We need a 48 V DC power unit for telecom racks. The customers are tower companies whose sites are shared by three mobile operators, and today they fill half a rack with separate boxes. It takes mains in, gives 400 A at about 53.5 V (plus side earthed, as usual), and keeps an outside battery charged that can carry the full 400 A when the mains fails. Each operator gets three ordinary circuits of up to 100 A, never over 225 A together, and two priority circuits of up to 50 A. Add one shared 25 A circuit and three 10 A mains outlets. As the battery runs down, ordinary loads drop first, priority loads last. Report to the site monitor over RS-485 and dry contacts.

Sites have two 230/400 V three-phase feeds, grid and generator, fused at 63 A. They must never be connected together, even if someone forces the controls with 80 N. Expect 20 kA lightning surges. It goes in a dry shelter, in a standard 19-inch rack (450 mm between rails), 4U high, possibly with equipment directly above and below, and at most 400 mm deep over everything. Two people fit it, so under 25 kg without rectifiers. Use the rectifier module we already buy: 105 x 40.8 x 281 mm, 1.8 kg, 75 A, 150 W of heat, its own front-to-back fan (14 l/s in free air), a card edge at the back and a spring latch on the left. Exhaust air no more than 18 K above intake.

Technicians only reach the front. Rectifiers must swap live without tools, and any circuit's protection must be replaceable with the unit in the rack. A 12 mm finger mustn't reach anything above 60 V, even with a module out, and an 80 N tug on a cable mustn't pull anything loose. We'll build 3,000 a year; I want works cost under $1,400 without the rectifiers.

---

**Two rows of modules, two rows of breakers**

400 A from 75 A modules is 5.3, so I fit six, 450 A in all. The controls should swap from the front too, so I put them in two trays of the module's own size. That makes eight bays.

Then I add up the protection. With bought breakers of 125 A (30 mm wide) for ordinary loads, 63 A (18.5 mm) for priority loads and 32 A for the shared circuit, five 125 A units for the battery, two four-pole mains inputs, three outlets, a surge protector and earth terminals, I need 836 mm of width. There are 436 mm inside the case, so they take two rows.

Modules on edge would all fit in one row, but that row is 106 mm high. With two 44.5 mm breaker rows and four sheets the stack comes to 199 mm, and 4U allows 177.8. Laid flat, four to a row, the modules need two bays of 41.5 mm. Two bays, two breaker rows and five 1 mm sheets make exactly 177 mm. Sheet of 1.5 mm would add 2.5 mm where I have 0.8 to spare, so every deck and cover is 1 mm.

Such thin decks need help. Ten upright guides separate the bays, and each has at least six tabs an edge, laser-welded into the decks below and above, so the bays form one box. Three of the lower guides, the keels, run on under the backplane toward the rear panel.

The 32 kg unit hangs from ears set 30 mm behind its front, which shortens the lever. With the weight at mid-depth, 314 N x 0.13 m is 41 N·m. Over rack screws 165 mm apart that is 124 N at each lower screw. If only 20 mm of the 2.5 mm steel ear works, the stress is 124 x 11 / (20 x 2.5²/6) = 66 MPa, against 235 at yield.

**400 A behind breakers that pull out**

Bolted breakers are the usual answer, but their bolts sit behind them, and the next unit in the rack can be 0.8 mm above the cover. So every breaker plugs in. A DC breaker has two sprung jaws that push 10 mm onto the edges of two tinned copper bars. The lower bar is its live comb, the upper one the earthed return, 4 mm thick each with 11 mm between them. Moulded spacers hold the stack. The breaker's own latch catches 1.7 mm behind a lip on the sheet above. Pushing a breaker lifts that lip, so four partitions between the groups tie the lips down.

The modules plug into a backplane. Behind it, bars collect each row and two risers carry the current up and forward. In the runs I aim for 3.5 A/mm² or less, and 5 in short necks. The negative riser is 52 x 4 mm: 450/208 = 2.2, and 3.3 between its main-joint holes. The main bar is 40 x 4 mm: 400/160 = 2.5, and 3.4 at a nut hole. The positive riser reaches 4.7 between its M8 holes.

The battery joins the negative riser through a shunt and its five breakers, so it takes over with no switching. Five share 400 A at 80 A each; four would run at 100 A, with less margin for uneven sharing.

Each operator's current passes a shunt, then splits. Ordinary loads go through a 250 A contactor to a comb. Priority loads branch off ahead of it, on a 35 mm² cable (125 A, 3.6 A/mm²), to a 125 A contactor and a second comb. That lets the controller drop them in two steps, at about 44 and 43 V. The contactors latch, so they need a pulse to change over and no holding current from a dying battery.

**One mains feed at a time**

At full output the rectifiers take (24,100 + 900)/(3 x 230) = 36 A a phase. An outlet adds up to 16 A, which stays inside 63 A.

A changeover switch would need more width, and the lower row already uses 432 of 436 mm. So I put a sliding block in front of the two input breakers. Their handles rise to close, and the block stands about 0.5 mm above one of them. It is 43 mm wide and travels 62 mm. At one end it covers the standby handle, at the other the main one, and between 9 and 49 mm of travel it covers both. A raised handle blocks the slider.

The slider rides on the main input breaker, and a plain spare plugged in there without it would let both feeds close. So that place is keyed. A rib on the mains socket base stands 12 mm forward there, and only the main breaker has a groove for it. A plain one stops 11.5 mm short of home, with its 10 mm blades still outside the base. The slider's two screws must still be set in epoxy, which the model lacks; it also fills their heads, so the spare comes with its slider on and is a special part.

The mains units plug into a bought socket base whose contacts lie behind 2 mm slots.

**Air**

Six modules give 900 W. For 18 K that takes 900/(1.2 x 1005 x 18) = 0.041 m³/s, 41 l/s, against 84 l/s in free air. The backplane has windows behind the rectifiers. The rear panel has 165 cm² of 4.5 mm hexagons and the top 407 cm². Equipment above can close the top field, so the rear one has to manage alone.

**Making it**

The cost aim keeps the inside in bare galvanised steel; only the two covers are powder coated. At 3,000 a year, decks, rear panel, covers and trays are turret-punched and bent; the sides are punched and stay flat. One thickness and a 1 mm inside radius suit one set of tools, with holes kept clear of the bends. Guides and keels come to 30,000 a year and pay for progressive dies. Row bars and the repeated combs, 6,000 or more a year each, are blanked; the other bars are laser-cut. Spacers, partitions, tray latches and the slider are moulded in flame-retardant plastic, with draft and even walls. I buy the rectifiers, breakers, contactors, shunts, sockets, insulators and fasteners.

Assembly goes upward. Base, guides, bay deck, guides and distribution deck are stacked and welded. The lower partitions are screwed from the empty bays. Backplane and row bars follow, then the driver board, mains base, small contactors and mains leads while these are open from above, then the main bar and lower bars. The breaker deck drops over the partitions' hooks and slides back 4 mm. Upper bars, large contactors, sides, rear panel and covers come next. Breakers, interlock, ears and modules go in from outside.

**Check against the brief**

The model still lacks changes that this list requires before release, above all the separate measurement and cut-off of ordinary current.

- 400 A: met, 450 A installed. With one module out it is 375 A, and the battery makes up the rest. With all six in, full load leaves 50 A for charging; whether that is enough depends on the battery's size, to be asked of the buyer.
- Circuits: number and sizes met, with 125, 63, 32 and 16 A breakers; the limit of 225 A together is missed, as nothing in the unit enforces it. An operator's three ordinary breakers add up to more than the 250 A contactor, so the contactor relies on the operator keeping to 225 A: the shunt reads ordinary and priority current together. Since breakers may carry 1.3 times their rating for an hour, 3 x 1.3 x 125 = 488 A could overheat it. Before release the ordinary current must be measured on its own and cut off above 225 A, after a delay that leaves shorts to the breakers, by a contactor shown to break whatever they still let through by then. If the priority leads left from the main bar, ahead of the shunts, these would read ordinary current alone; a way for three 35 mm² leads out from under the large contactors has to be worked out. Two priority breakers may likewise pass 2 x 1.3 x 63 = 164 A: their 125 A contactor must be shown to carry it, or be larger.
- Battery at 400 A: met, 80 A a breaker of 125 A if shared evenly.
- Shedding order: provided by separate contactors; to be tested. The shared circuit has none and outlasts the priority loads, so it needs one that drops it before them.
- Monitor: RS-485 on the controller, dry contacts on the interface tray; the boards are still bare, so their circuits have to be designed, then tested.
- Feeds never joined: met by geometry at every slider position, and after a swap by the keyed place, which refuses a plain breaker, once epoxy holds the slider on the keyed one. Under force, I estimate 100 N turns the covered handle 20° at most, short of its 25° dead centre; to be tested.
- Surge: the protector's 30 kA covers the 20 kA, but the surge also passes the 63 A input breaker, whose maker must confirm that it withstands this.
- Rack: met, 177.2 of 177.8 mm high with labels and 447.6 of 450 mm over screw heads. I expect the loaded base to sag 0.3 to 0.4 mm of the 0.8 mm gap; to be measured.
- Depth: met without cables, 356 of 400 mm from the interlock block to the back. Site cables have 70 mm ahead of the breakers to turn in; their bend radius is to be checked.
- Mass: 32 - 6 x 1.8 = 21.2 kg of 25, met on estimate; to be weighed. There are no carrying handles.
- Exhaust at 18 K: to be tested, with the top covered.
- Finger safety: narrow slots guard the mains contacts; to be tested with every module out in turn.
- 80 N cable tug: to be tested. I estimate a 50 N push lifts a lip 1 mm at most, less than the 1.7 mm catch. An RJ45 plug's catch is specified to only 50 N, so the RS-485 cable needs a clamp on its tray.
- Front service: met for rectifiers, trays, every breaker and the surge protector. The standby input needs the interlock slid aside, and the main input brings the interlock out with it. Contactors and shunts need the unit out of the rack.
- $1,400: not costed; quotes have to settle it before release. Bare galvanised sheet, repeated guides and combs, and mostly stock switchgear serve it.

design.py (build123d, millimetres) builds the pieces and their assembly, and ends with product, the parts list, where each made piece names the folder of its shop programs. Its other words: bodies: what moves as one, the first standing still; joins: how the copies of a body hold; joints: a tree, each at 0 in the pose drawn; after: joints that move first; holds_by: the pair that keeps a setting, or hand, or load; flexible: thin and springy; stops: copies that meet at the end of a range; cables: drawn only; order: each copy with the way it comes from, and how far; show: about six seconds of the product at work; stands: false if it is held, hung or bolted down; mounted: what a wall, door or bench holds; set: formed after fitting; comes_out: pulls right out; flexes: a piece that bends as the hinge; limbs: a latch, tab or flap that bends as part of its piece; yearly: how many are made in a year; spec: the ratings, loads, sizes and flows of such a product; tools: tool points with their payload. Part 1 of 3:

FILE: design.py
"""Embedded -48 V, 400 A power subrack, 19 inch, 4U."""
from math import radians, tan

from build123d import *
from build123d.topology import SkipClean


# Case. y = 0 is the front cover's face.
U = 44.45                                   # rack 19, IEC 60297
RACK_W, RACK_HOLES = 482.6, 465.1           # rack 19, IEC 60297
W, D = 442, 323
H = 177                                     # 4U
T = 1                                       # sheet
BEND = 2 * T                                # outside radius of every bend in it
WALL = W / 2 - 2 * T                        # inner face of a side
SEAM, LIP, TONGUE_W, SKIRT = 104, 7, 86, 15
FLOORS = [1, 43.5, 86, 131.5]               # top faces of base and decks
DECK_END = [D - 2 * T - BEND, 265, 265, 135]
FLANGE, FIXING_UP, RIVET_HOLE, COLLAR_H = 14, 8, 3.3, 1.1
DECK_SCREW_Y = [(15, 140, 250)] * 3 + [(15, 85)]
DECK_SCREWS = [(y, z - T + FIXING_UP) for z, ys in zip(FLOORS, DECK_SCREW_Y) for y in ys]
REAR_RIVETS = [(D - T - FIXING_UP, z) for z in (25, 88, 150)]
COVER_SCREWS = [(y, H - 9) for y in (15, 92, 125, 295)]
VENT_AF, COLUMN, ROW = 4.5, 4.81, 5.55      # hexagonal vents and their pitches
VENT_Y, VENT_COLUMNS, VENT_ROWS = 114, 87, 32
PATCH_COLUMNS, PATCH_ROWS = (26, 60), (6.5, 18)
EAR_Y, EAR_T, EAR_LEG, EAR_LEG_H = 30, 2.5, 45, 144
EAR_SCREWS = [(EAR_Y + y, H / 2 + z) for y, z in ((17, -60), (17, 60), (33, -25), (33, 25))]
EAR_COLUMN = RACK_HOLES / 2 - WALL - T
EARTH_UP = 1.5 * U                          # earth screw, from the ear's middle
LABELS = {"Rating label": (71, 47), "Warning label": (56, 20), "Heat label": (26, 26)}
LABEL_T = 0.2

# Module bays
MODULE_W, MODULE_H, MODULE_L, CARD_L = 105, 40.8, 272, 9
BAY, MODULE_Y = 107, -8
STOP_Y = MODULE_Y + MODULE_L
DIVIDER_X = [BAY * (i - 2) for i in range(5)]
BAY_X = [x + BAY / 2 for x in DIVIDER_X[:4]]
BAY_H = FLOORS[1] - FLOORS[0] - T
TAB = 8                                     # tabs of a guide, welded in both its decks: the bays form one stiff box
TABS_LOW, TABS_HIGH = ([first + 46 * i for i in range(6)] for first in (19, 8))
KEEL_X, KEEL_TAB, KEEL_END, KEEL_H = DIVIDER_X[1:4], 306, 313, 12       # tails that take the decks' load to the rear panel
STOP_W, STOP_HOLE, LEAD_IN = 16, 9, 2
LATCH_Y, LATCH_L, LATCH_H, LATCH_ROOT, LATCH_SWING = 8, 6, 10, 44, 5
CATCH, BARB, LATCH_SCREWS = LATCH_Y - MODULE_Y + 0.8, 1.7, (49, 59)
CARD_X, CARD_W, CARD_Z = -6, 52, 31
PIN_X, PIN_D, PIN_L = 33, 4, 14             # guide pin of a socket
SOCKET_UP = 0.3                             # a socket stands over its card by half of what the module can rise
PCB_T, TRAY_BOARD_Z, TRAY_BOARD_X = 1.6, 10, (-38, 48)
SIGNAL_Z = TRAY_BOARD_Z + PCB_T / 2 + SOCKET_UP     # lower than a rectifier's card, so a wrong module meets the guide pin
TRAY_RIVET, TRAY_RIVET_HOLE, TRAY_RIVET_HEAD = (9, 33), 2.5, 5      # ties a tray's front to its sides; ISO 15978, 2.4
TRAY_POSTS = [(x, y) for x in (-33, 43) for y in (27, 140, 250)]
LAMP_X, KEY_X, PORT_X, SIGNAL_X = (-34, -28, -22), (-12, -1, 10, 21), 37, (-16, 26)
PORT_PEGS = [(PORT_X + s * 5.72, 7.65) for s in (-1, 1)]     # RJ45 jack
DISPLAY_AT, DISPLAY_POSTS, DISPLAY_PLUG = (-6, 30), (-36, 24), 38
BOARD_Y, BOARD_T = STOP_Y + 14, 2
POST_X = {"minus": 8, "plus": 27}           # DC posts of a socket, from the bay's middle
ROW_Y = {"minus": BOARD_Y + 10, "plus": BOARD_Y + 22}
RECTIFIER_BAYS = [(x, z) for z in FLOORS[:2] for x in BAY_X[:3]]
CONTROL_BAYS = [(BAY_X[3], FLOORS[1]), (BAY_X[3], FLOORS[0])]
GUIDES = [(x, FLOORS[0]) for x in KEEL_X + DIVIDER_X[::4]] + [(x, FLOORS[1]) for x in DIVIDER_X]      # keels, then dividers
BOARD_SCREWS = [(x + (STOP_HOLE if x < DIVIDER_X[4] else -STOP_HOLE), z + BAY_H / 2) for x, z in GUIDES]
MAINS_X, MAINS_Z, MAINS_PITCH = 176, 104, 12.7
LINK_AT = (60, 96)                          # signal header on the backplane

# Plug-in breakers: two rows, each in three groups
WIDE, NARROW, SLIM, INPUT_W, SURGE_W, PE_W, GAP = 30, 18.5, 14, 75, 36, 35.5, 7
USER_W = 3 * WIDE + 2 * NARROW
ROW_END = 216
USER_X = [SLIM - ROW_END, SLIM - ROW_END + USER_W + GAP]
BATTERY_X = ROW_END - 5 * WIDE
LOWER, UPPER = FLOORS[2:]
USERS = [(USER_X[0], UPPER), (USER_X[1], UPPER), (USER_X[0], LOWER)]
ROW_H = UPPER - LOWER - T
NOSE_Y, BODY_END, UNIT_H, JAW_Z = -6.5, 98, 40.5, 6.5
DC_FACE, AC_FACE, AC_Y = 37, 29.5, -3       # heights of the noses, and the step above a mains unit's
PIVOT_Y, PIVOT_DOWN, HANDLE_L, HANDLE_T, THROW = -1, 5.5, 19.5, 4, 50
RETAINER = ROW_H + T - UNIT_H - 0.3         # lip over each row, which the units' latches catch behind
CLIP_W, CLIP_T, CLIP_ROOT, CLIP_BARB, CLIP_SWING = 10, 1.6, 36, 2, 4       # a unit's latch
LANCE_W, LANCE_L, LANCE_X, LANCE_Y = 8, 5, 3.5, (24, 84)    # tabs of the deck that guide and stop a unit
BREAKERS = {    # width, front wire entries, places
    "Load": (WIDE, 2, [(x + WIDE * (i + 0.5), z) for x, z in USERS for i in range(3)] + [(BATTERY_X + WIDE * (i + 0.5), UPPER) for i in range(5)]),
    "Priority": (NARROW, 2, [(x + 3 * WIDE + NARROW * (i + 0.5), z) for x, z in USERS for i in range(2)]),
    "Common": (SLIM, 2, [(SLIM / 2 - ROW_END, UPPER)]),
    "Outlet": (NARROW, 2, [(USER_X[1] + NARROW * (i + 0.5), LOWER) for i in range(3)]),
    "Main": (INPUT_W, 4, [(BATTERY_X + INPUT_W * 0.5, LOWER)]),
    "Standby": (INPUT_W, 4, [(BATTERY_X + INPUT_W * 1.5, LOWER)])}
MAINS_KINDS = ("Outlet", "Main", "Standby")
SURGE_X, PE_X, TERMINAL_X = USER_X[1] + 3 * NARROW + SURGE_W / 2, USER_X[1] + USER_W - PE_W / 2, SLIM / 2 - ROW_END
PLUG_INS = {**{f"{kind} breaker-{i}": place for kind, (_, _, places) in BREAKERS.items() for i, place in enumerate(places, 1)},
            "Surge protector-1": (SURGE_X, LOWER), "PE terminal-1": (PE_X, LOWER)}
LANCES = {floor: [(x + LANCE_X, y) for x, z in [*PLUG_INS.values(), (TERMINAL_X, LOWER)] if z == floor for y in LANCE_Y] for floor in (LOWER, UPPER)}
RAIL_Z = [33 - 6.5 * i for i in range(5)]   # L1, L2, L3, N and PE in the mains socket base
BASE_END, BASE_ENTRY, BASE_FEET = 124, 12, [(x, 130) for x in (-55, 40, 135)]
CODE_X, CODE_W, CODE_H, CODE_L = -15, 4, 4, 12      # the base's rib, from the main input's middle: it refuses a breaker without the interlock
STRIP_L, STRIP_W, STRIP_Y, STRIP_HOLES = 130, 13, 105.5, [(-55, 2.5), (55, 2.5)]    # alarm strips
STRIPS = [(-150, UPPER), (-4.5, UPPER), (138, UPPER), (-135, LOWER)]
PARTITION_X = [x + USER_W + GAP / 2 for x in USER_X]
PARTITION_SCREWS = (8, 64.5)
HOOK_Y, HOOK_T, HOOK_H, HOOK_TOE = (18, 66), 3, 6, 4        # a partition's hooks in the breaker deck
TURNED = BEND + BODY_END                    # the lower partitions stand on their heads, back to front: y becomes TURNED - y
PARTITION_HEADS = [(x, y) for x in PARTITION_X for y in PARTITION_SCREWS]
PARTITION_FEET = [(x, TURNED - y) for x, y in PARTITION_HEADS]
SINK_D, SINK_HOLE = 4.4, 3                  # for ST2.2 screws, ISO 7050
SLIDER_X, SLIDER_TRAVEL, SLIDER_PINS = 170, 62, (-56, -36)
SLIDER_H, SLIDER_T, SLIDER_RIB = 15, 2.5, 3
SLIDER_Z = UPPER - 0.5 - SLIDER_H / 2       # between the two rows of noses
GRIP_W, GRIP_L, GRIP_BACK, TUNNEL = 43, 30, 8, 9.6
GRIP_WALL, SHUT_OFF = 2.2, 5                # wall, and the lean of the step under the block
GRIP_R = GRIP_WALL / 2                      # inside corners
GRIP_DROP = 2                               # the block reaches below the handle's pivot, to just above the open handle
GRIP_FOOT = LOWER + AC_FACE - PIVOT_DOWN - GRIP_DROP - SLIDER_Z
SLIDER_POSTS = [SLIDER_X + x for x in SLIDER_PINS]

# Bars
CU, CU_R = 4, 2.5                           # thickness and corner radius
SPACER_H, SPACER_HOLE = 11, 8
COMB_Z, RETURN_Z = SPACER_H, 2 * SPACER_H + CU      # undersides, over the floor of their row
JAW_Y, COMB_END, RETURN_END, STACK_Y, BATTERY_Y, LUG_Y = 100, 135, 140, 118, 126, 152
LOAD_STACKS, PRIORITY_STACKS, BATTERY_STACKS = (8, 77), (100, 117), (95, 197)
PRIORITY_LUG = 116
STACKS = [(x + s, STACK_Y, z) for x, z in USERS for s in LOAD_STACKS + PRIORITY_STACKS] + [(x, BATTERY_Y, UPPER) for x in BATTERY_STACKS]
STACKS_ON = {floor: [(x, y) for x, y, z in STACKS if z == floor] for floor in (LOWER, UPPER)}
TAIL_X, TAIL_W = 22, 30
CONTACTOR_X = [USER_X[0] + TAIL_X, USER_X[1] + TAIL_X, (USER_X[0] + USER_X[1]) / 2 + TAIL_X]
CONTACTOR_Y = (197, 265)
TAIL_TOP = UPPER + COMB_Z + CU
RISER = {"plus": (108, 42), "minus": (168, 52)}     # middle, width
BATTERY_SHUNT_Y, MAIN_JOINT_Y = (164, 203), 263
DROP_X = (-131, -115)                       # posts between the return bars
INSULATOR_H, INSULATOR_THREAD, INSULATOR_X = 20, 8.5, (-150, -25, 125)
MAIN_Y, MAIN_W, MAIN_Z = 205, 40, LOWER + INSULATOR_H
SHUNT_Z, SENSE_PIN, SENSE_L = MAIN_Z + CU, 7.5, 10
COMMON_X, LINK_X, LINK_POST_Y = -206, TERMINAL_X - 1, 124
LUG_SIZES = {16: (12, 1.5, 7.8, 22), 35: (15, 2.5, 11, 30)}     # by mm2: palm's width and thickness, barrel, length
LUG_T, EARTH_LUG_T, WASHER_T = LUG_SIZES[35][1], LUG_SIZES[16][1], 0.5
RELAY_X, RELAY_Y, RELAY_H, RELAY_FEET, RELAY_STUDS = (16, 58, 100), 164, 30, 18, 10
EARTH_STUDS, BOND_X = [(TERMINAL_X, 106), (204, 180)], -157
DRIVER_AT, DRIVER_SIZE = (48, 229, LOWER + 7), (120, 66)
DRIVER_HOLES = [(x, y) for x in (-55, 30) for y in (3, 28)]     # clear of the main bar and the risers
COIL_HEADERS = [(-44 + 11 * i, 27) for i in range(6)]
SENSE_HEADERS = [(x, y) for y in (17, 8) for x in (40, 51)]
DRIVER_LINK, ALARM_HEADER = (45, 27), (-22, 1.5)
DRIVER_POSTS = [(DRIVER_AT[0] + x, DRIVER_AT[1] + y) for x, y in DRIVER_HOLES]
FEET = [(x, RELAY_Y + s * RELAY_FEET) for x in RELAY_X for s in (-1, 1)] + BASE_FEET
SMALL_STUDS = [(x + dx, STRIP_Y + dy, z) for x, z in STRIPS for dx, dy in STRIP_HOLES] + [(LINK_X, LINK_POST_Y, UPPER)]
CLINCH = {3: (4.2, 6.3, 1.5), 4: (5.4, 7.9, 2), 5: (6.4, 8.7, 2), 6: (8.7, 11, 4), 8: (10.5, 12.7, 5.5)}   # hole, body, height
CLEAR = {3: 3.4, 4: 4.5, 5: 5.5, 6: 6.6, 8: 9}
PITCH = {2.2: -0.8, 3: 0.5, 5: 0.8, 6: 1, 8: 1.25}
BASED = (Align.CENTER, Align.CENTER, Align.MIN)
X, Y, Z = Vector(1, 0, 0), Vector(0, 1, 0), Vector(0, 0, 1)


def pad(x0, x1, y0, y1, mode=Mode.ADD):
    with Locations(((x0 + x1) / 2, (y0 + y1) / 2)):
        Rectangle(abs(x1 - x0), abs(y1 - y0), mode=mode)


def holes(places, d):
    if places:
        with Locations(*places):
            Circle(d / 2, mode=Mode.SUBTRACT)


def block(x0, x1, y0, y1, z0, z1, mode=Mode.ADD):
    with Locations(((x0 + x1) / 2, (y0 + y1) / 2, (z0 + z1) / 2)):
        Box(abs(x1 - x0), abs(y1 - y0), abs(z1 - z0), mode=mode)


def pins(places, way, d, length, mode=Mode.ADD):
    with Locations(*[Plane(at, z_dir=way).location for at in places]):
        Cylinder(d / 2, length, align=BASED, mode=mode)


def bores(places, way, d, depth):
    pins(places, way, d, depth, Mode.SUBTRACT)


def flange(corner, out, turn, width, height, t=T, punched=(), d=0):
    """A bend of radius t with its leg; corner is where the two outer faces meet."""
    with BuildPart() as p:
        with BuildSketch(Plane(corner, out, out.cross(turn))):
            with BuildLine():
                Line((-2 * t, t), (-2 * t, 0))
                RadiusArc((-2 * t, 0), (0, 2 * t), -2 * t)
                Polyline((0, 2 * t), (0, height), (-t, height), (-t, 2 * t))
                RadiusArc((-t, 2 * t), (-2 * t, t), t)
            make_face()
        extrude(amount=width / 2, both=True)
        if punched:
            bores(punched, -out, d, t)
    return p.part


def joggle(x, width, y, rise):
    """Two bends that lift a bar by rise as it runs on in +y; its web begins at y."""
    half = (rise + CU) / 2
    return [flange((x, y + CU, 0), Y, Z, width, half, CU), flange((x, y, rise + CU), -Y, -Z, width, half, CU)]


def corners(part, t=CU):
    return part.edges().filter_by(GeomType.LINE).filter_by(lambda e: abs(e.length - t) < 0.001)


def honeycomb(columns, rows):
    """Column, row and place of each vent; odd columns stand half a row off."""
    return [(i, j + i % 2 / 2, ((i - (columns - 1) / 2) * COLUMN, (j + i % 2 / 2) * ROW)) for i in range(columns) for j in range(rows - i % 2)]


def perforated(plane, x0, x1, y0, y1, vents, flanges, rivets=()):
    """A web under plane, drawn as one face with all its vents, and its flanges."""
    rim = Wire.make_polygon([(x0, y0), (x1, y0), (x1, y1), (x0, y1)])
    hexagon = [(VENT_AF / 3 ** 0.5 * X).rotate(Axis.Z, 60 * k) for k in range(6)]
    web = Face(rim, [Wire.make_polygon([corner + place for corner in hexagon]) for place in vents] + [Wire.make_circle(RIVET_HOLE / 2, Plane(Vector(place))) for place in rivets])
    with SkipClean():
        return Solid.extrude(web, -T * Z).locate(plane.location).fuse(*flanges.solids(), glue=True)


def pair(middle, width):
    return [middle - width / 4, middle + width / 4]


def entries(width, count):
    return [width * ((i + 0.5) / count - 0.5) for i in range(count)]


# ---- Sheet steel

def tab_slots(floor):
    """The last guide of a row stands on its head."""
    return [(x, y) for x, z in GUIDES for level, tabs in zip((z, z + BAY_H + T), (TABS_LOW, TABS_HIGH)[::-1 if x == DIVIDER_X[4] else 1]) if level == floor for y in tabs]


def make_deck(level):
    """Base and decks, top face at z = 0; the sides are screwed to tapped collars in their flanges"""
    floor, end, width = FLOORS[level], min(DECK_END[level], D - 18), 2 * (WALL - BEND - T)
    with BuildPart() as p:
        with BuildSketch():
            pad(BEND - WALL, WALL - BEND, BEND, DECK_END[level])
            if level < 3:
                with Locations(*tab_slots(floor), *[(x, KEEL_TAB) for x in KEEL_X if level == 0]):
                    Rectangle(T + 0.2, TAB + 0.4, mode=Mode.SUBTRACT)
            if level > 1:
                with Locations(*[(x + LANCE_L / 2, y) for x, y in LANCES[floor]]):
                    Rectangle(LANCE_L, LANCE_W, mode=Mode.SUBTRACT)
                holes([(x, y) for x, y, z in SMALL_STUDS if z == floor], 3)
            if level == 2:
                holes(STACKS_ON[LOWER], 5)
                holes(FEET, 4)
                holes(DRIVER_POSTS, CLINCH[3][0])
            if level == 3:
                holes(STACKS_ON[UPPER], CLINCH[5][0])
                with Locations(*[(x, slot) for x in PARTITION_X for y in HOOK_Y for slot in (y - HOOK_TOE / 2, TURNED - y + HOOK_TOE / 2)]):
                    Rectangle(HOOK_T + 0.6, TAB + HOOK_TOE + 1, mode=Mode.SUBTRACT)
        extrude(amount=-T)
        if level == 0:
            back = DECK_END[0] + BEND
            add(flange((0, back, -T), Y, Z, width, FLANGE, T, [(x, back, FIXING_UP - T) for x in KEEL_X], RIVET_HOLE))
        if level > 1:
            with Locations(*[(x, y, -T / 2) for x, y in LANCES[floor]]):
                Box(T, LANCE_W, LANCE_L, align=BASED)
        if level == 2:
            with Locations(*[Plane((x, y, -T), z_dir=-Z).location for x, y in PARTITION_FEET]):
                CounterSinkHole(SINK_HOLE / 2, SINK_D / 2, T, 90)
        if level == 3:
            add(flange((0, 0, 0), -Y, -Z, width, RETAINER))
        for s in (-1, 1):
            screws = [(s * WALL, y, FIXING_UP - T) for y in DECK_SCREW_Y[level]]
            add(flange((s * WALL, (BEND + end) / 2, -T), s * X, Z, end - BEND, FLANGE))
            pins(screws, -s * X, 3 + T, T + COLLAR_H)
            bores(screws, -s * X, 3, T + COLLAR_H)
    return p.part


def make_side():
    """"""
    with BuildPart() as p:
        with BuildSketch(Plane.YZ):
            pad(BEND, D - BEND, 0, H - BEND)
            holes(REAR_RIVETS, RIVET_HOLE)
            holes(DECK_SCREWS, CLEAR[3])
            holes(COVER_SCREWS, CLINCH[3][0])
            holes(EAR_SCREWS, CLINCH[4][0])
        extrude(amount=T / 2, both=True)
    return p.part


def make_divider(keel=False):
    """Guides a module; the window is its latch seat, the flange its stop. A keel runs on under the backplane"""
    half, foot = BAY_H / 2, (KEEL_H + 2) * keel
    with BuildPart() as p:
        with BuildSketch(Plane.YZ):
            pad(BEND, STOP_Y - T, -half, half)
            if keel:
                pad(BEND, KEEL_END, -half, KEEL_H - half)
            with Locations(*[(y, -half) for y in TABS_LOW + [KEEL_TAB] * keel], *[(y, half) for y in TABS_HIGH]):
                RectangleRounded(TAB, 2 * T, T / 2)
            with Locations((LATCH_Y + LATCH_L / 2 + 1, 0)):
                RectangleRounded(LATCH_L + 2, LATCH_H + 2, T / 2, mode=Mode.SUBTRACT)
        extrude(amount=T / 2, both=True)
        add(flange((-T / 2, STOP_Y + T, foot / 2), Y, X, BAY_H - foot, STOP_W, T, [(STOP_HOLE, STOP_Y + T, 0)], CLINCH[3][0]))
    return p.part


REAR_VENTS = [(x - BAY / 2, z + FLANGE + 4) for _, _, (x, z) in honeycomb(65, 15)]


def make_rear_panel():
    """Outer face at y = 0; the rectifiers blow out through it"""
    with BuildPart() as p:
        add([flange((s * WALL, 0, (H - BEND) / 2), s * X, -Y, H - BEND, FLANGE, T, [(s * WALL, -FIXING_UP, z) for _, z in REAR_RIVETS], RIVET_HOLE) for s in (-1, 1)])
    return perforated(Plane.XZ.offset(T), BEND - WALL, WALL - BEND, 0, H - BEND, REAR_VENTS, p, [(x, FIXING_UP) for x in KEEL_X])


TOP_VENTS = [(x, y + VENT_Y) for i, j, (x, y) in honeycomb(VENT_COLUMNS, VENT_ROWS)
             if not (PATCH_COLUMNS[0] <= i <= PATCH_COLUMNS[1] and PATCH_ROWS[0] <= j <= PATCH_ROWS[1])]


def skirts(y0, y1):
    return [flange((s * W / 2, (y0 + y1) / 2, 0), s * X, -Z, y1 - y0, SKIRT, T, [(s * W / 2, y, z - H) for y, z in COVER_SCREWS if y0 < y < y1], CLEAR[3]) for s in (-1, 1)]


def make_rear_cover():
    """Top face at z = 0; three lips at the front leave two notches."""
    edge = W / 2 - BEND
    outer_lip = edge - T - 1.5 * TONGUE_W
    with BuildPart() as p:
        add([*skirts(SEAM + BEND, D - BEND), flange((0, D, 0), Y, -Z, 2 * (edge - T), SKIRT),
             flange((0, SEAM, 0), -Y, -Z, TONGUE_W, LIP),
             *[flange((s * (edge - T - outer_lip / 2), SEAM, 0), -Y, -Z, outer_lip, LIP) for s in (-1, 1)]])
    return perforated(Plane.XY, -edge, edge, SEAM + BEND, D - BEND, TOP_VENTS, p)


def make_front_cover():
    """Top face at z = 0; the latches of the upper breakers catch behind its lip."""
    edge = W / 2 - BEND
    with BuildPart() as p:
        with BuildSketch():
            pad(-edge, edge, BEND, SEAM - 0.2)
            with Locations((-TONGUE_W, SEAM), (TONGUE_W, SEAM)):
                Rectangle(TONGUE_W - 1, 2 * BEND - 0.6)
        extrude(amount=-T)
        with Locations(*PARTITION_HEADS):
            CounterSinkHole(SINK_HOLE / 2, SINK_D / 2, T, 90)
        add(skirts(BEND + T, SEAM - 0.2))
        add(flange((0, 0, 0), -Y, -Z, 2 * edge, RETAINER))
    return p.part

def make_ear():
    """rack 19, 4U; the same piece serves both sides. x = 0 lies on the side, y = 0 is its front."""
    with BuildPart() as p:
        with BuildSketch(Plane.XZ) as face:
            pad(2 * EAR_T, RACK_W / 2 - WALL - T, -H / 2, H / 2)
            fillet(face.vertices(), 2)
            with Locations(*[(EAR_COLUMN, s * z) for z in (2 * U - 6.35, U - 6.35) for s in (-1, 1)]):
                SlotOverall(9, 7, mode=Mode.SUBTRACT)
            holes([(EAR_COLUMN, s * EARTH_UP) for s in (-1, 1)], 4)
        extrude(amount=-EAR_T)
        add(flange((0, 0, 0), -X, Y, EAR_LEG_H, EAR_LEG, EAR_T))
        fillet(p.edges().filter_by(Axis.X).group_by(Axis.Y)[-1], 3)
        with Locations(*[Plane((EAR_T, y - EAR_Y, z - H / 2), z_dir=X).location for y, z in EAR_SCREWS]):
            CounterSinkHole(2.75, 4.5, EAR_T, 90)
    return p.part

def make_tray(kind):
    """Case of the controller or the interface module; front face at y = 0"""
    half, mid, top = MODULE_W / 2, BAY_H / 2, TRAY_BOARD_Z + PCB_T
    edge = half - T - 0.1 - BEND
    with BuildPart() as p:
        with BuildSketch():
            pad(BEND - half, half - BEND, BEND, MODULE_L - BEND)
            holes(TRAY_POSTS, CLINCH[3][0])
        extrude(amount=T)
        add([flange((s * half, (MODULE_L + T) / 2, 0), s * X, Z, MODULE_L - 2 * BEND - T, MODULE_H) for s in (-1, 1)])
        chamfer(p.edges().filter_by(Axis.X).group_by(Axis.Z)[-1].group_by(Axis.Y)[-1], LEAD_IN)
        # The back is folded in from floor and sides, so that its bends lead the tray in. One tab takes the guide pin; upside down, the other meets it.
        add(flange((0, MODULE_L, 0), Y, Z, 2 * (half - BEND - T), 6))
        for s, low, reach in ((-1, top + 5, PIN_X - 2), (1, 6.5, PIN_X - 7)):
            add(flange((s * half, MODULE_L, (low + MODULE_H - LEAD_IN) / 2), Y, -s * X, MODULE_H - LEAD_IN - low, half - reach, T,
                       [(PIN_X, MODULE_L, SIGNAL_Z - SOCKET_UP)], PIN_D + 0.8))
        add(flange((0, 0, 0), -Y, Z, 2 * edge, MODULE_H - BEND))
        add(flange((0, T, MODULE_H), Z, -Y, 2 * edge, 15))     # pull tab
        for s in (-1, 1):
            add(flange((s * (edge + BEND), 0, TRAY_RIVET[1]), s * X, Y, 9, TRAY_RIVET[0] + 5, T, [(s * (edge + BEND), *TRAY_RIVET)], TRAY_RIVET_HOLE))
        with BuildSketch(Plane.XZ):
            pad(-half + BEND, 9 - half, mid - 6, mid + 6)                   # the latch's thumb piece passes here
            if kind == "Controller":
                with Locations(DISPLAY_AT):
                    Rectangle(48, 10)
                with Locations(*[(x, DISPLAY_AT[1]) for x in DISPLAY_POSTS], *[(x, top + 6) for x in LAMP_X]):
                    Circle(CLINCH[3][0] / 2)
                with Locations(*[(x, top + 3) for x in KEY_X]):
                    Rectangle(8, 7)
                pad(PORT_X - 8.2, PORT_X + 8.2, top - 0.5, top + 14)
            else:
                pad(SIGNAL_X[0] - 20.5, SIGNAL_X[1] + 20.5, top - 0.5, top + 8.5)
        extrude(amount=-T, mode=Mode.SUBTRACT)
        block(-half, T - half, CATCH - 1, CATCH + LATCH_L + 2, mid - 6, mid + 6, Mode.SUBTRACT)
        with Locations(*[Plane((-half, y, mid), z_dir=-X).location for y in LATCH_SCREWS]):
            CounterSinkHole(SINK_HOLE / 2, SINK_D / 2, T, 90)
        with Locations(*[Plane((s * half, *TRAY_RIVET), z_dir=s * X).location for s in (-1, 1)]):
            CounterSinkHole(TRAY_RIVET_HOLE / 2, TRAY_RIVET_HEAD / 2, T, 120)
    return p.part


def make_label(name):
    w, h = LABELS[name]
    with BuildPart() as p:
        with BuildSketch() as face:
            if name == "Heat label":
                RegularPolygon(w / 3 ** 0.5, 3, rotation=90)
            else:
                Rectangle(w, h)
            fillet(face.vertices(), 2 if name == "Heat label" else 1)
        extrude(amount=LABEL_T)
    return p.part


# ---- Copper; a bar's underside is at z = 0

def make_row_bar(pole):
    """Collects three rectifiers; stands on edge behind their sockets, clear of the air. The plus posts pass through the negative bar"""
    posts = {name: [(x + dx, 0) for x in BAY_X[:3]] for name, dx in POST_X.items()}
    middle, width = RISER[pole]
    half = 14 if pole == "minus" else 11
    with BuildPart() as p:
        with BuildSketch(Plane.XZ) as s:
            pad(posts[pole][0][0] - 9, middle + width / 2, -half, half)
            fillet(s.vertices(), CU_R)
            holes(posts[pole], CLEAR[5])
            holes([(x, 0) for x in pair(middle, width)], CLINCH[6][0])
            if pole == "minus":
                holes(posts["plus"], 14)
        extrude(amount=-CU)
    return p.part


def make_riser(pole):
    """Rises from the row bars and runs forward under the cover."""
    middle, width = RISER[pole]
    back, under, front = (ROW_Y[pole] + 2 * CU, UPPER + RETURN_Z + CU, RETURN_END) if pole == "plus" else (ROW_Y[pole] + 2 * CU, TAIL_TOP - CU, BATTERY_SHUNT_Y[1] - 12)
    across = pair(middle, width)
    with BuildPart() as p:
        with BuildSketch():
            pad(middle - width / 2, middle + width / 2, front, back - 2 * CU)
        extrude(amount=CU)
        add(flange((middle, back, CU), Y, -Z, width, under + CU - FLOORS[0] - CARD_Z + 11, CU))
        fillet(corners(p.part), CU_R)
        bores([(x, back, z + CARD_Z - under) for x in across for z in FLOORS[:2]], -Y, CLEAR[6], CU)
        bores([(x, LUG_Y if pole == "plus" else MAIN_JOINT_Y) for x in across], Z, CLEAR[8], CU)
        if pole == "minus":
            bores([(x, BATTERY_SHUNT_Y[1]) for x in across], Z, CLINCH[8][0], CU)
    return p.part


def make_main_bar():
    """Negative bus"""
    middle, width = RISER["minus"]
    web, rise = MAIN_Y + MAIN_W / 2 + 9, TAIL_TOP - 2 * CU - MAIN_Z
    with BuildPart() as p:
        with BuildSketch():
            pad(1 - ROW_END, middle + width / 2, MAIN_Y - MAIN_W / 2, MAIN_Y + MAIN_W / 2)
            pad(middle - width / 2, middle + width / 2, MAIN_Y, web - CU)
        with BuildSketch(Plane.XY.offset(rise)):
            pad(middle - width / 2, middle + width / 2, web + 2 * CU, MAIN_JOINT_Y + 13)
        extrude(amount=CU)
        add(joggle(middle, width, web, rise))
        fillet(corners(p.part), CU_R)
        bores([(x, MAIN_Y) for x in CONTACTOR_X] + [(x, MAIN_JOINT_Y, rise) for x in pair(middle, width)], Z, CLINCH[8][0], CU)
        bores([(x, MAIN_Y) for x in INSULATOR_X], Z, CLEAR[6], CU)
        bores([(COMMON_X, MAIN_Y)], Z, CLINCH[6][0], CU)
    return p.part


def make_return_bar(floor):
    """Positive bus; its front edge enters the breakers' upper jaws."""
    middle, width = RISER["plus"]
    with BuildPart() as p:
        with BuildSketch() as s:
            if floor == UPPER:
                pad(1 - ROW_END, ROW_END - 1, JAW_Y, RETURN_END)
                pad(middle - width / 2, middle + width / 2, JAW_Y, LUG_Y + 13)
            else:
                pad(USER_X[0] + 1, USER_X[0] + USER_W - 1, JAW_Y, RETURN_END)
                pad(BOND_X - 9, DROP_X[0], JAW_Y, LUG_Y + 10)
            pad(DROP_X[0] - 9, DROP_X[1] + 9, JAW_Y, LUG_Y + 10)
            fillet(s.vertices(), CU_R)
            holes(STACKS_ON[floor], CLEAR[5])
            holes([(x, LUG_Y) for x in DROP_X], CLEAR[6] if floor == UPPER else CLINCH[6][0])
            if floor == UPPER:
                holes([(x, LUG_Y) for x in pair(middle, width)], CLINCH[8][0])
                holes([(-43, STACK_Y)] + [(x, BATTERY_Y) for x in (72, 117, 148, 178)], 10)
            else:
                holes([(BOND_X, LUG_Y)], CLEAR[6])
        extrude(amount=CU)
    return p.part


def make_load_comb():
    """Feeds a user's three load breakers; x = 0 is the left of the group."""
    with BuildPart() as p:
        with BuildSketch() as s:
            pad(0, 3 * WIDE - 1.5, JAW_Y, COMB_END)
            pad(TAIL_X - TAIL_W / 2, TAIL_X + TAIL_W / 2, JAW_Y, CONTACTOR_Y[0] + 12)
            fillet(s.vertices(), CU_R)
            holes([(x, STACK_Y) for x in LOAD_STACKS], SPACER_HOLE)
            holes([(TAIL_X, CONTACTOR_Y[0])], CLINCH[8][0])
        extrude(amount=CU)
    return p.part


def make_lower_comb():
    """The third user's load comb, whose tail rises to the middle contactor"""
    x, web, rise = CONTACTOR_X[2] - USER_X[0], 174, UPPER - LOWER
    with BuildPart() as p:
        with BuildSketch():
            pad(0, 3 * WIDE - 1.5, JAW_Y, COMB_END)
            pad(x - TAIL_W, 3 * WIDE - 1.5, JAW_Y, RETURN_END + 22)
            pad(x - TAIL_W / 2, x + TAIL_W / 2, RETURN_END, web - CU)
        with BuildSketch(Plane.XY.offset(rise)):
            pad(x - TAIL_W / 2, x + TAIL_W / 2, web + 2 * CU, CONTACTOR_Y[0] + 12)
        extrude(amount=CU)
        add(joggle(x, TAIL_W, web, rise))
        fillet(corners(p.part), CU_R)
        bores([(s, STACK_Y) for s in LOAD_STACKS], Z, SPACER_HOLE, CU)
        bores([(x, CONTACTOR_Y[0], rise)], Z, CLINCH[8][0], CU)
    return p.part


def make_priority_comb():
    """Feeds a user's two priority breakers"""
    with BuildPart() as p:
        with BuildSketch() as s:
            pad(3 * WIDE + 1.5, USER_W - 1.5, JAW_Y, COMB_END)
            pad(PRIORITY_LUG - 9.5, USER_W - 1.5, JAW_Y, LUG_Y + 10)
            fillet(s.vertices(), CU_R)
            holes([(x, STACK_Y) for x in PRIORITY_STACKS], SPACER_HOLE)
            holes([(PRIORITY_LUG, LUG_Y)], CLINCH[6][0])
        extrude(amount=CU)
    return p.part


def make_battery_comb():
    """Joins the five battery breakers to their shunt."""
    middle, width = RISER["minus"]
    with BuildPart() as p:
        with BuildSketch() as s:
            pad(BATTERY_X + 1.5, ROW_END - 1.5, JAW_Y, RETURN_END)
            pad(middle - width / 2, middle + width / 2, JAW_Y, BATTERY_SHUNT_Y[0] + 12)
            fillet(s.vertices(), CU_R)
            holes([(x, BATTERY_Y) for x in BATTERY_STACKS], SPACER_HOLE)
            holes([(x, BATTERY_SHUNT_Y[0]) for x in pair(middle, width)], CLINCH[8][0])
        extrude(amount=CU)
    return p.part


def make_common_link():
    """From the main bar up to the common breaker; an insulator holds its front end"""
    x, width, web, rise = LINK_X, 9, 168, TAIL_TOP - CU - SHUNT_Z
    with BuildPart() as p:
        with BuildSketch():
            pad(x - width / 2, x + width / 2, web + 2 * CU, MAIN_Y)
            pad(x - width / 2, COMMON_X + 8, MAIN_Y - 9, MAIN_Y + 9)
        with BuildSketch(Plane.XY.offset(rise)):
            pad(x - width / 2, x + width / 2, JAW_Y, web - CU)
        extrude(amount=CU)
        add([mirror(part, Plane.XZ.offset(-web - CU / 2), mode=Mode.PRIVATE) for part in joggle(x, width, web, rise)])
        fillet(corners(p.part), CU_R)
        bores([(COMMON_X, MAIN_Y)], Z, CLEAR[6], CU)
        bores([(x, LINK_POST_Y, rise)], Z, CLEAR[3], CU)
    return p.part


FEED_AF, FEED_THREAD, FEED_L = 19, 8, TAIL_TOP - SHUNT_Z - CU
POSTS = {"Return post": (14, CLEAR[6], UPPER - LOWER - CU), "Earth post": (14, 8, RETURN_Z)}     # the earth post clears its stud's weld rim


def make_feed_post():
    """Hexagonal, so that a spanner holds it while its bolts are tightened"""
    with BuildPart() as p:
        with BuildSketch():
            RegularPolygon(FEED_AF / 2, 6, major_radius=False)
            holes([(0, 0)], FEED_THREAD)
        extrude(amount=FEED_L)
    return p.part


def make_post(name):
    d, bore, length = POSTS[name]
    with BuildPart() as p:
        Cylinder(d / 2, length, align=BASED)
        chamfer(p.edges().filter_by(GeomType.CIRCLE), 0.3)
        Hole(bore / 2)
    return p.part


# ---- Mouldings

def make_spacer():
    """Its spigot centres the comb and keeps it off the screw"""
    with BuildPart() as p:
        with BuildSketch(Plane.XZ):
            Polygon((2.7, 0), (5.8, 0), (6, SPACER_H), (3.9, SPACER_H), (3.85, SPACER_H + 1.9), (2.85, SPACER_H + 1.9), align=None)
        revolve(axis=Axis.Z)
    return p.part


PARTITION_W, PARTITION_WEB, BOSS_D, PILOT_D, PILOT_L = GAP - 0.4, 2, 5.4, 1.8, 10


def make_partition():
    """Parts two groups of breakers and holds down the lip over them: it is hooked into the breaker deck, and screwed to the sheet at its other edge"""
    with BuildPart() as p:
        with BuildSketch(Plane.YZ):
            pad(BEND, BODY_END, 0, ROW_H)
            with Locations(*[(TURNED - y, 0) for y in HOOK_Y]):     # the hooks of the other row's partition move in these notches
                Rectangle(TAB + 2 * HOOK_TOE + 1, 2 * HOOK_H - T, mode=Mode.SUBTRACT)
        extrude(amount=PARTITION_W / 2, taper=0.5)
        with BuildSketch(Plane.YZ.offset(PARTITION_W / 2)):
            pad(BEND + 1.6, BODY_END - 1.6, 1.6, ROW_H - 1.6)
        extrude(amount=(PARTITION_WEB - PARTITION_W) / 2, taper=2, mode=Mode.SUBTRACT)
        fillet(p.edges(Select.LAST).filter_by_position(Axis.X, 0.1, PARTITION_W / 2 - 0.1), 0.6)
        mirror(about=Plane.YZ)
        with BuildSketch(Plane.YZ):
            neck, tip, under = TAB / 2, TAB / 2 + HOOK_TOE, -T - 0.2
            with Locations(*[(y, 0) for y in HOOK_Y]):
                Polygon((-neck, T), (-neck, -HOOK_H), (tip, -HOOK_H), (tip, under - 0.5), (tip - 1, under), (neck, under), (neck, T), align=None)
        extrude(amount=HOOK_T / 2, both=True)
        pins([(0, y, ROW_H - 1) for y in PARTITION_SCREWS], -Z, BOSS_D, PILOT_L + 0.5)
        with Locations(*[(0, y, ROW_H) for y in PARTITION_SCREWS]):
            CounterSinkHole(PILOT_D / 2, 1.4, PILOT_L, 90)
    return p.part


def nose_room():
    """The block passes over the noses of the input breakers here"""
    roof, low = -SLIDER_H / 2, GRIP_FOOT - 2
    with BuildPart() as p:
        with BuildSketch(Plane.YZ) as s:
            Polygon((0, roof), (-SLIDER_T, roof), (-GRIP_BACK, roof - (GRIP_BACK - SLIDER_T) * tan(radians(SHUT_OFF))), (-GRIP_BACK, low), (0, low), align=None)
            fillet(s.vertices().group_by(Axis.X)[0].sort_by(Axis.Y)[-1], GRIP_R)
        extrude(amount=GRIP_W, both=True)
    return p.part


def slider_slot():
    """Its ends are the stops"""
    with BuildPart() as p:
        with BuildSketch(Plane.XZ):
            with Locations(((sum(SLIDER_PINS) + SLIDER_TRAVEL) / 2, 0)):
                RectangleRounded(SLIDER_PINS[1] - SLIDER_PINS[0] + SLIDER_TRAVEL + CLINCH[3][0], 4.5, 1)
        extrude(amount=SLIDER_T)
    return p.part


def screw_room():
    """The screw heads pass between the ribs and through the block here"""
    with BuildPart() as p:
        with BuildSketch(Plane.YZ) as s:
            with Locations((-(SLIDER_T + GRIP_BACK) / 2, 0)):
                Trapezoid(TUNNEL, GRIP_BACK - SLIDER_T, 89, rotation=-90)
            fillet(s.vertices(), GRIP_R)
        extrude(amount=2 * GRIP_W, both=True)
    return p.part


def make_slider():
    """Interlock: its block stands over one input handle; forced, it bears on the noses of the row above."""
    with BuildPart() as p:
        block(-GRIP_W / 2, GRIP_W / 2, -GRIP_L, 0, GRIP_FOOT, SLIDER_H / 2)
        draft(p.faces().filter_by(Axis.Y, reverse=True), Plane.XZ, 1)
        with BuildSketch(Plane.XZ.offset(GRIP_L)):
            with Locations((0, (GRIP_FOOT + SLIDER_H / 2) / 2)):
                RectangleRounded(GRIP_W - 2 * GRIP_WALL, SLIDER_H / 2 - GRIP_FOOT - 2 * GRIP_WALL, 2)
        extrude(amount=GRIP_BACK + GRIP_WALL - GRIP_L, taper=1, mode=Mode.SUBTRACT)
        fillet(p.edges(Select.LAST).group_by(Axis.Y)[-1], GRIP_R)
        with BuildSketch(Plane.YZ):         # a rib along each edge of the plate
            with Locations((-SLIDER_T - SLIDER_RIB / 2, 0)):
                Trapezoid(SLIDER_H - 1, SLIDER_RIB, 89, rotation=90)
        extrude(amount=SLIDER_PINS[0] - 4)
        add([nose_room(), screw_room()], mode=Mode.SUBTRACT)
        with BuildSketch(Plane.XZ) as plate:
            pad(SLIDER_PINS[0] - 6, SLIDER_PINS[1] + SLIDER_TRAVEL + 6, -SLIDER_H / 2, SLIDER_H / 2)
            fillet(plate.vertices(), 2)
        extrude(amount=SLIDER_T)
        add(slider_slot(), mode=Mode.SUBTRACT)
    return p.part


LATCH_X, ARM_T, ARM_W = T - MODULE_W / 2, 2.4, 24


def make_latch():
    """A springy arm inside a tray; its barb enters the divider's window"""
    tip, mid = -MODULE_W / 2 - BARB, BAY_H / 2
    with BuildPart() as p:
        with BuildSketch(Plane.YZ.offset(LATCH_X)) as s:
            pad(-7, 16, mid - LATCH_H / 2, mid + LATCH_H / 2)        # thumb piece
            pad(16, LATCH_SCREWS[1] + 5, mid - ARM_W / 2, mid + ARM_W / 2)
            fillet(s.vertices(), 1.5)
        extrude(amount=ARM_T)
        with BuildSketch(Plane.XY.offset(mid - LATCH_H / 2)):
            Polygon((LATCH_X, CATCH), (LATCH_X, CATCH + LATCH_L + 0.7), (tip, CATCH + 1), (tip, CATCH), align=None)
        extrude(amount=LATCH_H)
        with BuildSketch(Plane.YZ.offset(LATCH_X + ARM_T)):
            with Locations(*[(y, mid) for y in LATCH_SCREWS]):
                Circle(BOSS_D / 2)
        extrude(amount=9 - ARM_T, taper=1)
        bores([(LATCH_X, y, mid) for y in LATCH_SCREWS], X, PILOT_D, 10)
    return p.part


# ---- Boards, bare

def make_tray_board(pegs=()):
    """Outline of the controller's and the interface's board; the tongue enters the socket"""
    with BuildPart() as p:
        with BuildSketch() as s:
            pad(*TRAY_BOARD_X, BEND, MODULE_L - PIN_L - 1)
            pad(CARD_X - CARD_W / 2, CARD_X + CARD_W / 2, BEND, MODULE_L + CARD_L)
            fillet(s.vertices(), 1)
            holes([*TRAY_POSTS, *pegs], 3.2)
        extrude(amount=PCB_T)
    return p.part


def make_backplane():
    """Lies in x and z of the case, parts toward the bays; its windows pass the air"""
    with BuildPart() as p:
        with BuildSketch() as s:
            pad(-DIVIDER_X[4], DIVIDER_X[4], 15, 104)
            pad(DIVIDER_X[3] + 4, DIVIDER_X[4], 3, MAINS_Z + 12)
            for x in BAY_X[:3]:
                pad(x - 37, x + 52, 14, FLOORS[0] + 20, Mode.SUBTRACT)
                pad(x - 37, x + 52, FLOORS[1] + 1, FLOORS[1] + 20, Mode.SUBTRACT)
            fillet(s.vertices(), 2)
            holes(BOARD_SCREWS, CLEAR[3])
            holes([(x + post, z + CARD_Z) for x, z in RECTIFIER_BAYS for post in POST_X.values()], 11)
        extrude(amount=BOARD_T)
    return p.part


def make_driver_board():
    """Pulses the contactors' coils and reads the shunts"""
    with BuildPart() as p:
        with BuildSketch():
            RectangleRounded(*DRIVER_SIZE, 2)
            holes(DRIVER_HOLES, 3.2)
        extrude(amount=PCB_T)
    return p.part


def make_alarm_strip():
    """Lies under the jaws of a group; an open breaker puts plus on its gold lane"""
    with BuildPart() as p:
        with BuildSketch():
            RectangleRounded(STRIP_L, STRIP_W, 1)
            holes(STRIP_HOLES, 3.2)
        extrude(amount=PCB_T)
    return p.part

# ---- Bought units

def make_rectifier():
    """Front face at y = 0, underside at z = 0"""
    left, mid, card = -MODULE_W / 2, BAY_H / 2, CARD_Z - SOCKET_UP
    with BuildPart() as p:
        block(left, -left, 0, MODULE_L, 0, MODULE_H)
        chamfer(p.edges().group_by(Axis.Y)[-1], LEAD_IN)
        block(CARD_X - CARD_W / 2, CARD_X + CARD_W / 2, MODULE_L, MODULE_L + CARD_L, card - PCB_T / 2, card + PCB_T / 2)
        chamfer(p.edges().filter_by(Axis.X).group_by(Axis.Y)[-1], 0.5)
        with Locations(Plane((PIN_X, MODULE_L, card), z_dir=Y).location):
            CounterSinkHole(PIN_D / 2 + 0.4, 3.4, PIN_L, 90)
        block(left, left + 7.5, 0, LATCH_ROOT, mid - 5.5, mid + 5.5, Mode.SUBTRACT)
        block(-28, 44, -20, 0, 1, 6)                        # handle
        block(-23, 39, -15, 0, 1, 6, Mode.SUBTRACT)
        pins([(-38, 0, z) for z in (14, 21, 28)], -Y, 3, 1)     # lamps
        block(-36, 51, 2, MODULE_L - 20, 1, MODULE_H - 1, Mode.SUBTRACT)        # air way and grille
        block(-38, 50, MODULE_L - 21, MODULE_L, 2.5, 24, Mode.SUBTRACT)
        for x in (-PIN_X, PIN_X):       # the guide pin meets these in a wrong bay, or upside down
            block(x - 2, x + 2, MODULE_L - 2, MODULE_L, 2.5, 24)
        with BuildSketch(Plane.XZ):
            with Locations((10, 22.6)):
                with GridLocations(6.1, 10.8, 13, 3):
                    Rectangle(5, 9.8)
        extrude(amount=-2, mode=Mode.SUBTRACT)
    return p.part


def make_leaf_latch():
    """The rectifier's own spring latch"""
    tip, t = -MODULE_W / 2 - BARB, 0.6
    with BuildPart() as p:
        with BuildSketch(Plane.XY.offset((BAY_H - LATCH_H) / 2)):
            Polygon((LATCH_X, -7), (LATCH_X + t, -7), (LATCH_X + t, CATCH + t), (tip + 0.7, CATCH + t), (LATCH_X + t, CATCH + LATCH_L + t), (LATCH_X + t, LATCH_ROOT),
                    (LATCH_X, LATCH_ROOT), (LATCH_X, CATCH + LATCH_L + 0.7), (tip, CATCH + t), (tip, CATCH), (LATCH_X, CATCH), align=None)
        extrude(amount=LATCH_H)
    return p.part


def make_display():
    """"""
    x, z = DISPLAY_AT
    with BuildPart() as p:
        block(x - 26, x + 26, T + 0.3, 6, z - 6.5, z + 6.5)
        block(x - 34, x + 34, 6, 6 + PCB_T, z - 7, z + 7)
        bores([(post, 6, z) for post in DISPLAY_POSTS], Y, 3.2, PCB_T)
    return p.part

def make_socket(power):
    """Card-edge socket with guide pin; y = 0 lies on the backplane"""
    front = STOP_Y + T - BOARD_Y
    with BuildPart() as p:
        block(-36, 36, front, 0, -8, 8)
        with BuildSketch(Plane.XZ.offset(-front)):
            with Locations((CARD_X, 0)):
                Rectangle(CARD_W + 4, 5.6)
        extrude(amount=-1.5, taper=45, mode=Mode.SUBTRACT)
        block(CARD_X - CARD_W / 2 - 0.5, CARD_X + CARD_W / 2 + 0.5, front, front + CARD_L, -1.3, 1.3, Mode.SUBTRACT)
        pins([(PIN_X, front, 0)], -Y, PIN_D, PIN_L)
        chamfer(p.edges().sort_by(Axis.Y)[0], 1.4)
        if power:
            for pole, x in POST_X.items():
                pins([(x, 0, 0)], Y, 10, ROW_Y[pole] - BOARD_Y)
                bores([(x, ROW_Y[pole] - BOARD_Y, 0)], -Y, 5, 10)
    return p.part


def make_mains_block():
    """Push-in spring clamps, which are never retightened"""
    with BuildPart() as p:
        block(-2.5 * MAINS_PITCH, 2.5 * MAINS_PITCH, -20, 0, -9, 11)
        bores([(x, -20, 0) for x in entries(5 * MAINS_PITCH, 5)], Y, 8, 14)
        bores([(x, -20, 7.5) for x in entries(5 * MAINS_PITCH, 5)], Y, 3.5, 8)
    return p.part


def slot(x0, x1, mouth, depth, z0, z1):
    """A slot with a funnel at its mouth; it runs in +y, or in -y for a negative depth."""
    lead = mouth + (1 if depth > 0 else -1)
    with BuildPart() as p:
        with BuildSketch(Plane.YZ.offset(x0)):
            Polygon((mouth, z0 - 1), (lead, z0), (mouth + depth, z0), (mouth + depth, z1), (lead, z1), (mouth, z1 + 1), align=None)
        extrude(amount=x1 - x0, dir=X)
    return p.part


def make_mains_base():
    """Five shrouded bars with sprung, floating jaws that the mains units plug into; their terminals are at its back"""
    left = USER_X[1] + 0.25
    with BuildPart() as p:
        block(left, ROW_END, BODY_END + 0.5, BASE_END, 0, 38)
        code = BREAKERS["Main"][2][0][0] + CODE_X
        block(code - CODE_W / 2, code + CODE_W / 2, BODY_END + 0.5 - CODE_L, BODY_END + 0.5, 0.5, CODE_H)
        add([slot(left + 1, ROW_END - 1, BODY_END + 0.5, 12, z - 1, z + 1) for z in RAIL_Z], mode=Mode.SUBTRACT)
        bores([(MAINS_X + x, BASE_END, BASE_ENTRY) for x in entries(5 * MAINS_PITCH, 5)], -Y, 8, 10)
        bores([(SURGE_X, BASE_END, BASE_ENTRY)], -Y, 2, 6)      # the surge protector's alarm contact, which closes to PE
        with BuildSketch():
            with Locations(*BASE_FEET):
                Rectangle(12, 13)
            holes(BASE_FEET, CLEAR[4])
        extrude(amount=3)
    return p.part


def make_unit(width, ways, mains, latched=True):
    """Case of a breaker, surge protector or terminal, with wire entries in its nose. Its groove runs on two tabs of the deck. Behind the nose it is"""
    half, (face, step) = width / 2 - 0.25, (AC_FACE, AC_Y) if mains else (DC_FACE, 0)
    with BuildPart() as p:
        block(-half, half, step, BODY_END, 0, UNIT_H)
        block(-half, half, NOSE_Y, step, 0, face)
        with BuildSketch(Pos(LANCE_X, 0)):
            Polygon((-0.7, LANCE_Y[0] - LANCE_W / 2), (0.7, LANCE_Y[0] - LANCE_W / 2), (0.7, BODY_END - 4), (2, BODY_END), (-2, BODY_END), (-0.7, BODY_END - 4), align=None)
        extrude(amount=LANCE_L, mode=Mode.SUBTRACT)
        if latched:
            block(-CLIP_W / 2 - 0.5, CLIP_W / 2 + 0.5, NOSE_Y, CLIP_ROOT, UNIT_H - CLIP_T - 3.2, UNIT_H, Mode.SUBTRACT)
        if ways:
            bores([(x, NOSE_Y, face - 24) for x in entries(width, ways)], Y, min(9, width / ways - 2.5), 14)
            bores([(x, NOSE_Y, face - 16.5) for x in entries(width, ways)], Y, 4.5, 6)
    return p.part


def make_clip(mains):
    """A plug-in unit's own spring latch, which catches behind the lip above. A thumb frees a DC unit, a screwdriver a mains unit"""
    under, catch, tip = UNIT_H - CLIP_T, T + 0.2, AC_Y + 0.2 if mains else NOSE_Y
    with BuildPart() as p:
        with BuildSketch(Plane.YZ):
            Polygon((tip, under), (CLIP_ROOT, under), (CLIP_ROOT, UNIT_H), (catch + 7, UNIT_H), (catch + 1, UNIT_H + CLIP_BARB), (catch, UNIT_H + CLIP_BARB),
                    (catch, UNIT_H), (tip, UNIT_H), align=None)
        extrude(amount=CLIP_W / 2, both=True)
    return p.part


def blades(width, rails):
    """A mains unit's contacts, one for each pole"""
    for x, rail in zip(entries(width, len(rails)), rails):
        block(x - 3, x + 3, BODY_END, BODY_END + 10, RAIL_Z[rail] - 1, RAIL_Z[rail] + 1)


def pivot_z(kind):
    return (AC_FACE if kind in MAINS_KINDS else DC_FACE) - PIVOT_DOWN


def make_breaker(kind):
    width, ways, places = BREAKERS[kind]
    half, z, mouth = width / 2 - 0.25, pivot_z(kind), (PIVOT_Y - NOSE_Y) * tan(radians(THROW / 2)) + 2.25
    with BuildPart() as p:
        add(make_unit(width, ways, kind in MAINS_KINDS))
        block(1.5 - width / 2, width / 2 - 1.5, NOSE_Y, PIVOT_Y + mouth, z - mouth, z + mouth, Mode.SUBTRACT)
        if kind in ("Main", "Standby"):
            blades(width, range(4))
            if kind == "Main":      # a groove for the base's rib, and threads for the interlock
                block(CODE_X - CODE_W / 2 - 0.4, CODE_X + CODE_W / 2 + 0.4, BODY_END - CODE_L, BODY_END, 0, CODE_H + 0.4, Mode.SUBTRACT)
                bores([(x - places[0][0], AC_Y, SLIDER_Z - LOWER) for x in SLIDER_POSTS], Y, 3, 6)
        elif kind == "Outlet":  # its live blade is set to L1, L2 or L3 in turn
            blades(width, (0, 3))
        else:                   # sprung, floating jaws for comb and return bar, and the alarm contact's finger
            block(-half, half, BODY_END, JAW_Y + 10, JAW_Z, 37)
            add([slot(-half, half, JAW_Y + 10, -10.5, bar, bar + CU) for bar in (COMB_Z, RETURN_Z)], mode=Mode.SUBTRACT)
            with BuildSketch(Plane.YZ.offset(-2)):
                Polygon((BODY_END, 4), (JAW_Y, PCB_T), (JAW_Y + 2, PCB_T), (JAW_Y + 4, 4), (JAW_Y + 4, JAW_Z), (BODY_END, JAW_Z), align=None)
            extrude(amount=2.5, dir=-X)
    return p.part


def make_handle(kind):
    """Drawn off; its pivot is the x axis."""
    half = BREAKERS[kind][0] / 2 - 1.6
    with BuildPart() as p:
        with BuildSketch(Plane.YZ):
            Circle(4)
            with Locations(Rot(0, 0, THROW / 2) * Pos(-HANDLE_L / 2, 0)):
                RectangleRounded(HANDLE_L, HANDLE_T, 1)
        extrude(amount=half, both=True)
    return p.part


def make_surge_protector():
    """"""
    with BuildPart() as p:
        add(make_unit(SURGE_W, 0, True))
        blades(SURGE_W, range(5))
        for x in entries(SURGE_W, 2):       # twin cartridges and their flags
            block(x - 8, x + 8, NOSE_Y - 4, NOSE_Y, 2, AC_FACE - 2)
            block(x - 4, x + 4, NOSE_Y - 4, NOSE_Y - 3, 20, 24, Mode.SUBTRACT)
    return p.part


def make_pe_terminal():
    """An earth clamp for each of the two feeds, and above them one for each of the three outlets"""
    with BuildPart() as p:
        add(make_unit(PE_W, 2, True))
        blades(PE_W, (4, 4, 4))
        bores([(x, NOSE_Y, 19.5) for x in entries(PE_W, 3)], Y, 5, 12)
        bores([(x, NOSE_Y, 25.5) for x in entries(PE_W, 3)], Y, 4.5, 6)
    return p.part


def make_earth_terminal():
    """Takes the site's DC earth; its metal foot bonds it to the deck"""
    with BuildPart() as p:
        add(make_unit(SLIM, 1, True, latched=False))
        block(-6.5, 6.5, BODY_END, EARTH_STUDS[0][1] + 6, 0, EARTH_LUG_T)
        bores([(0, EARTH_STUDS[0][1], 0)], Z, CLEAR[6], EARTH_LUG_T)
    return p.part


def make_contactor():
    """Hangs between its two blades, whose undersides are at z = 0."""
    span = CONTACTOR_Y[1] - CONTACTOR_Y[0]
    with BuildPart() as p:
        with BuildSketch():
            RectangleRounded(TAIL_W, span + 26, 5)
            holes([(0, -span / 2), (0, span / 2)], CLEAR[8])
        extrude(amount=CU)
        with BuildSketch(Plane.XY.offset(-22)):
            RectangleRounded(46, span - 29, 3)
        extrude(amount=34)
        block(23, 26, -5, 5, -20, -14)      # coil plug
    return p.part
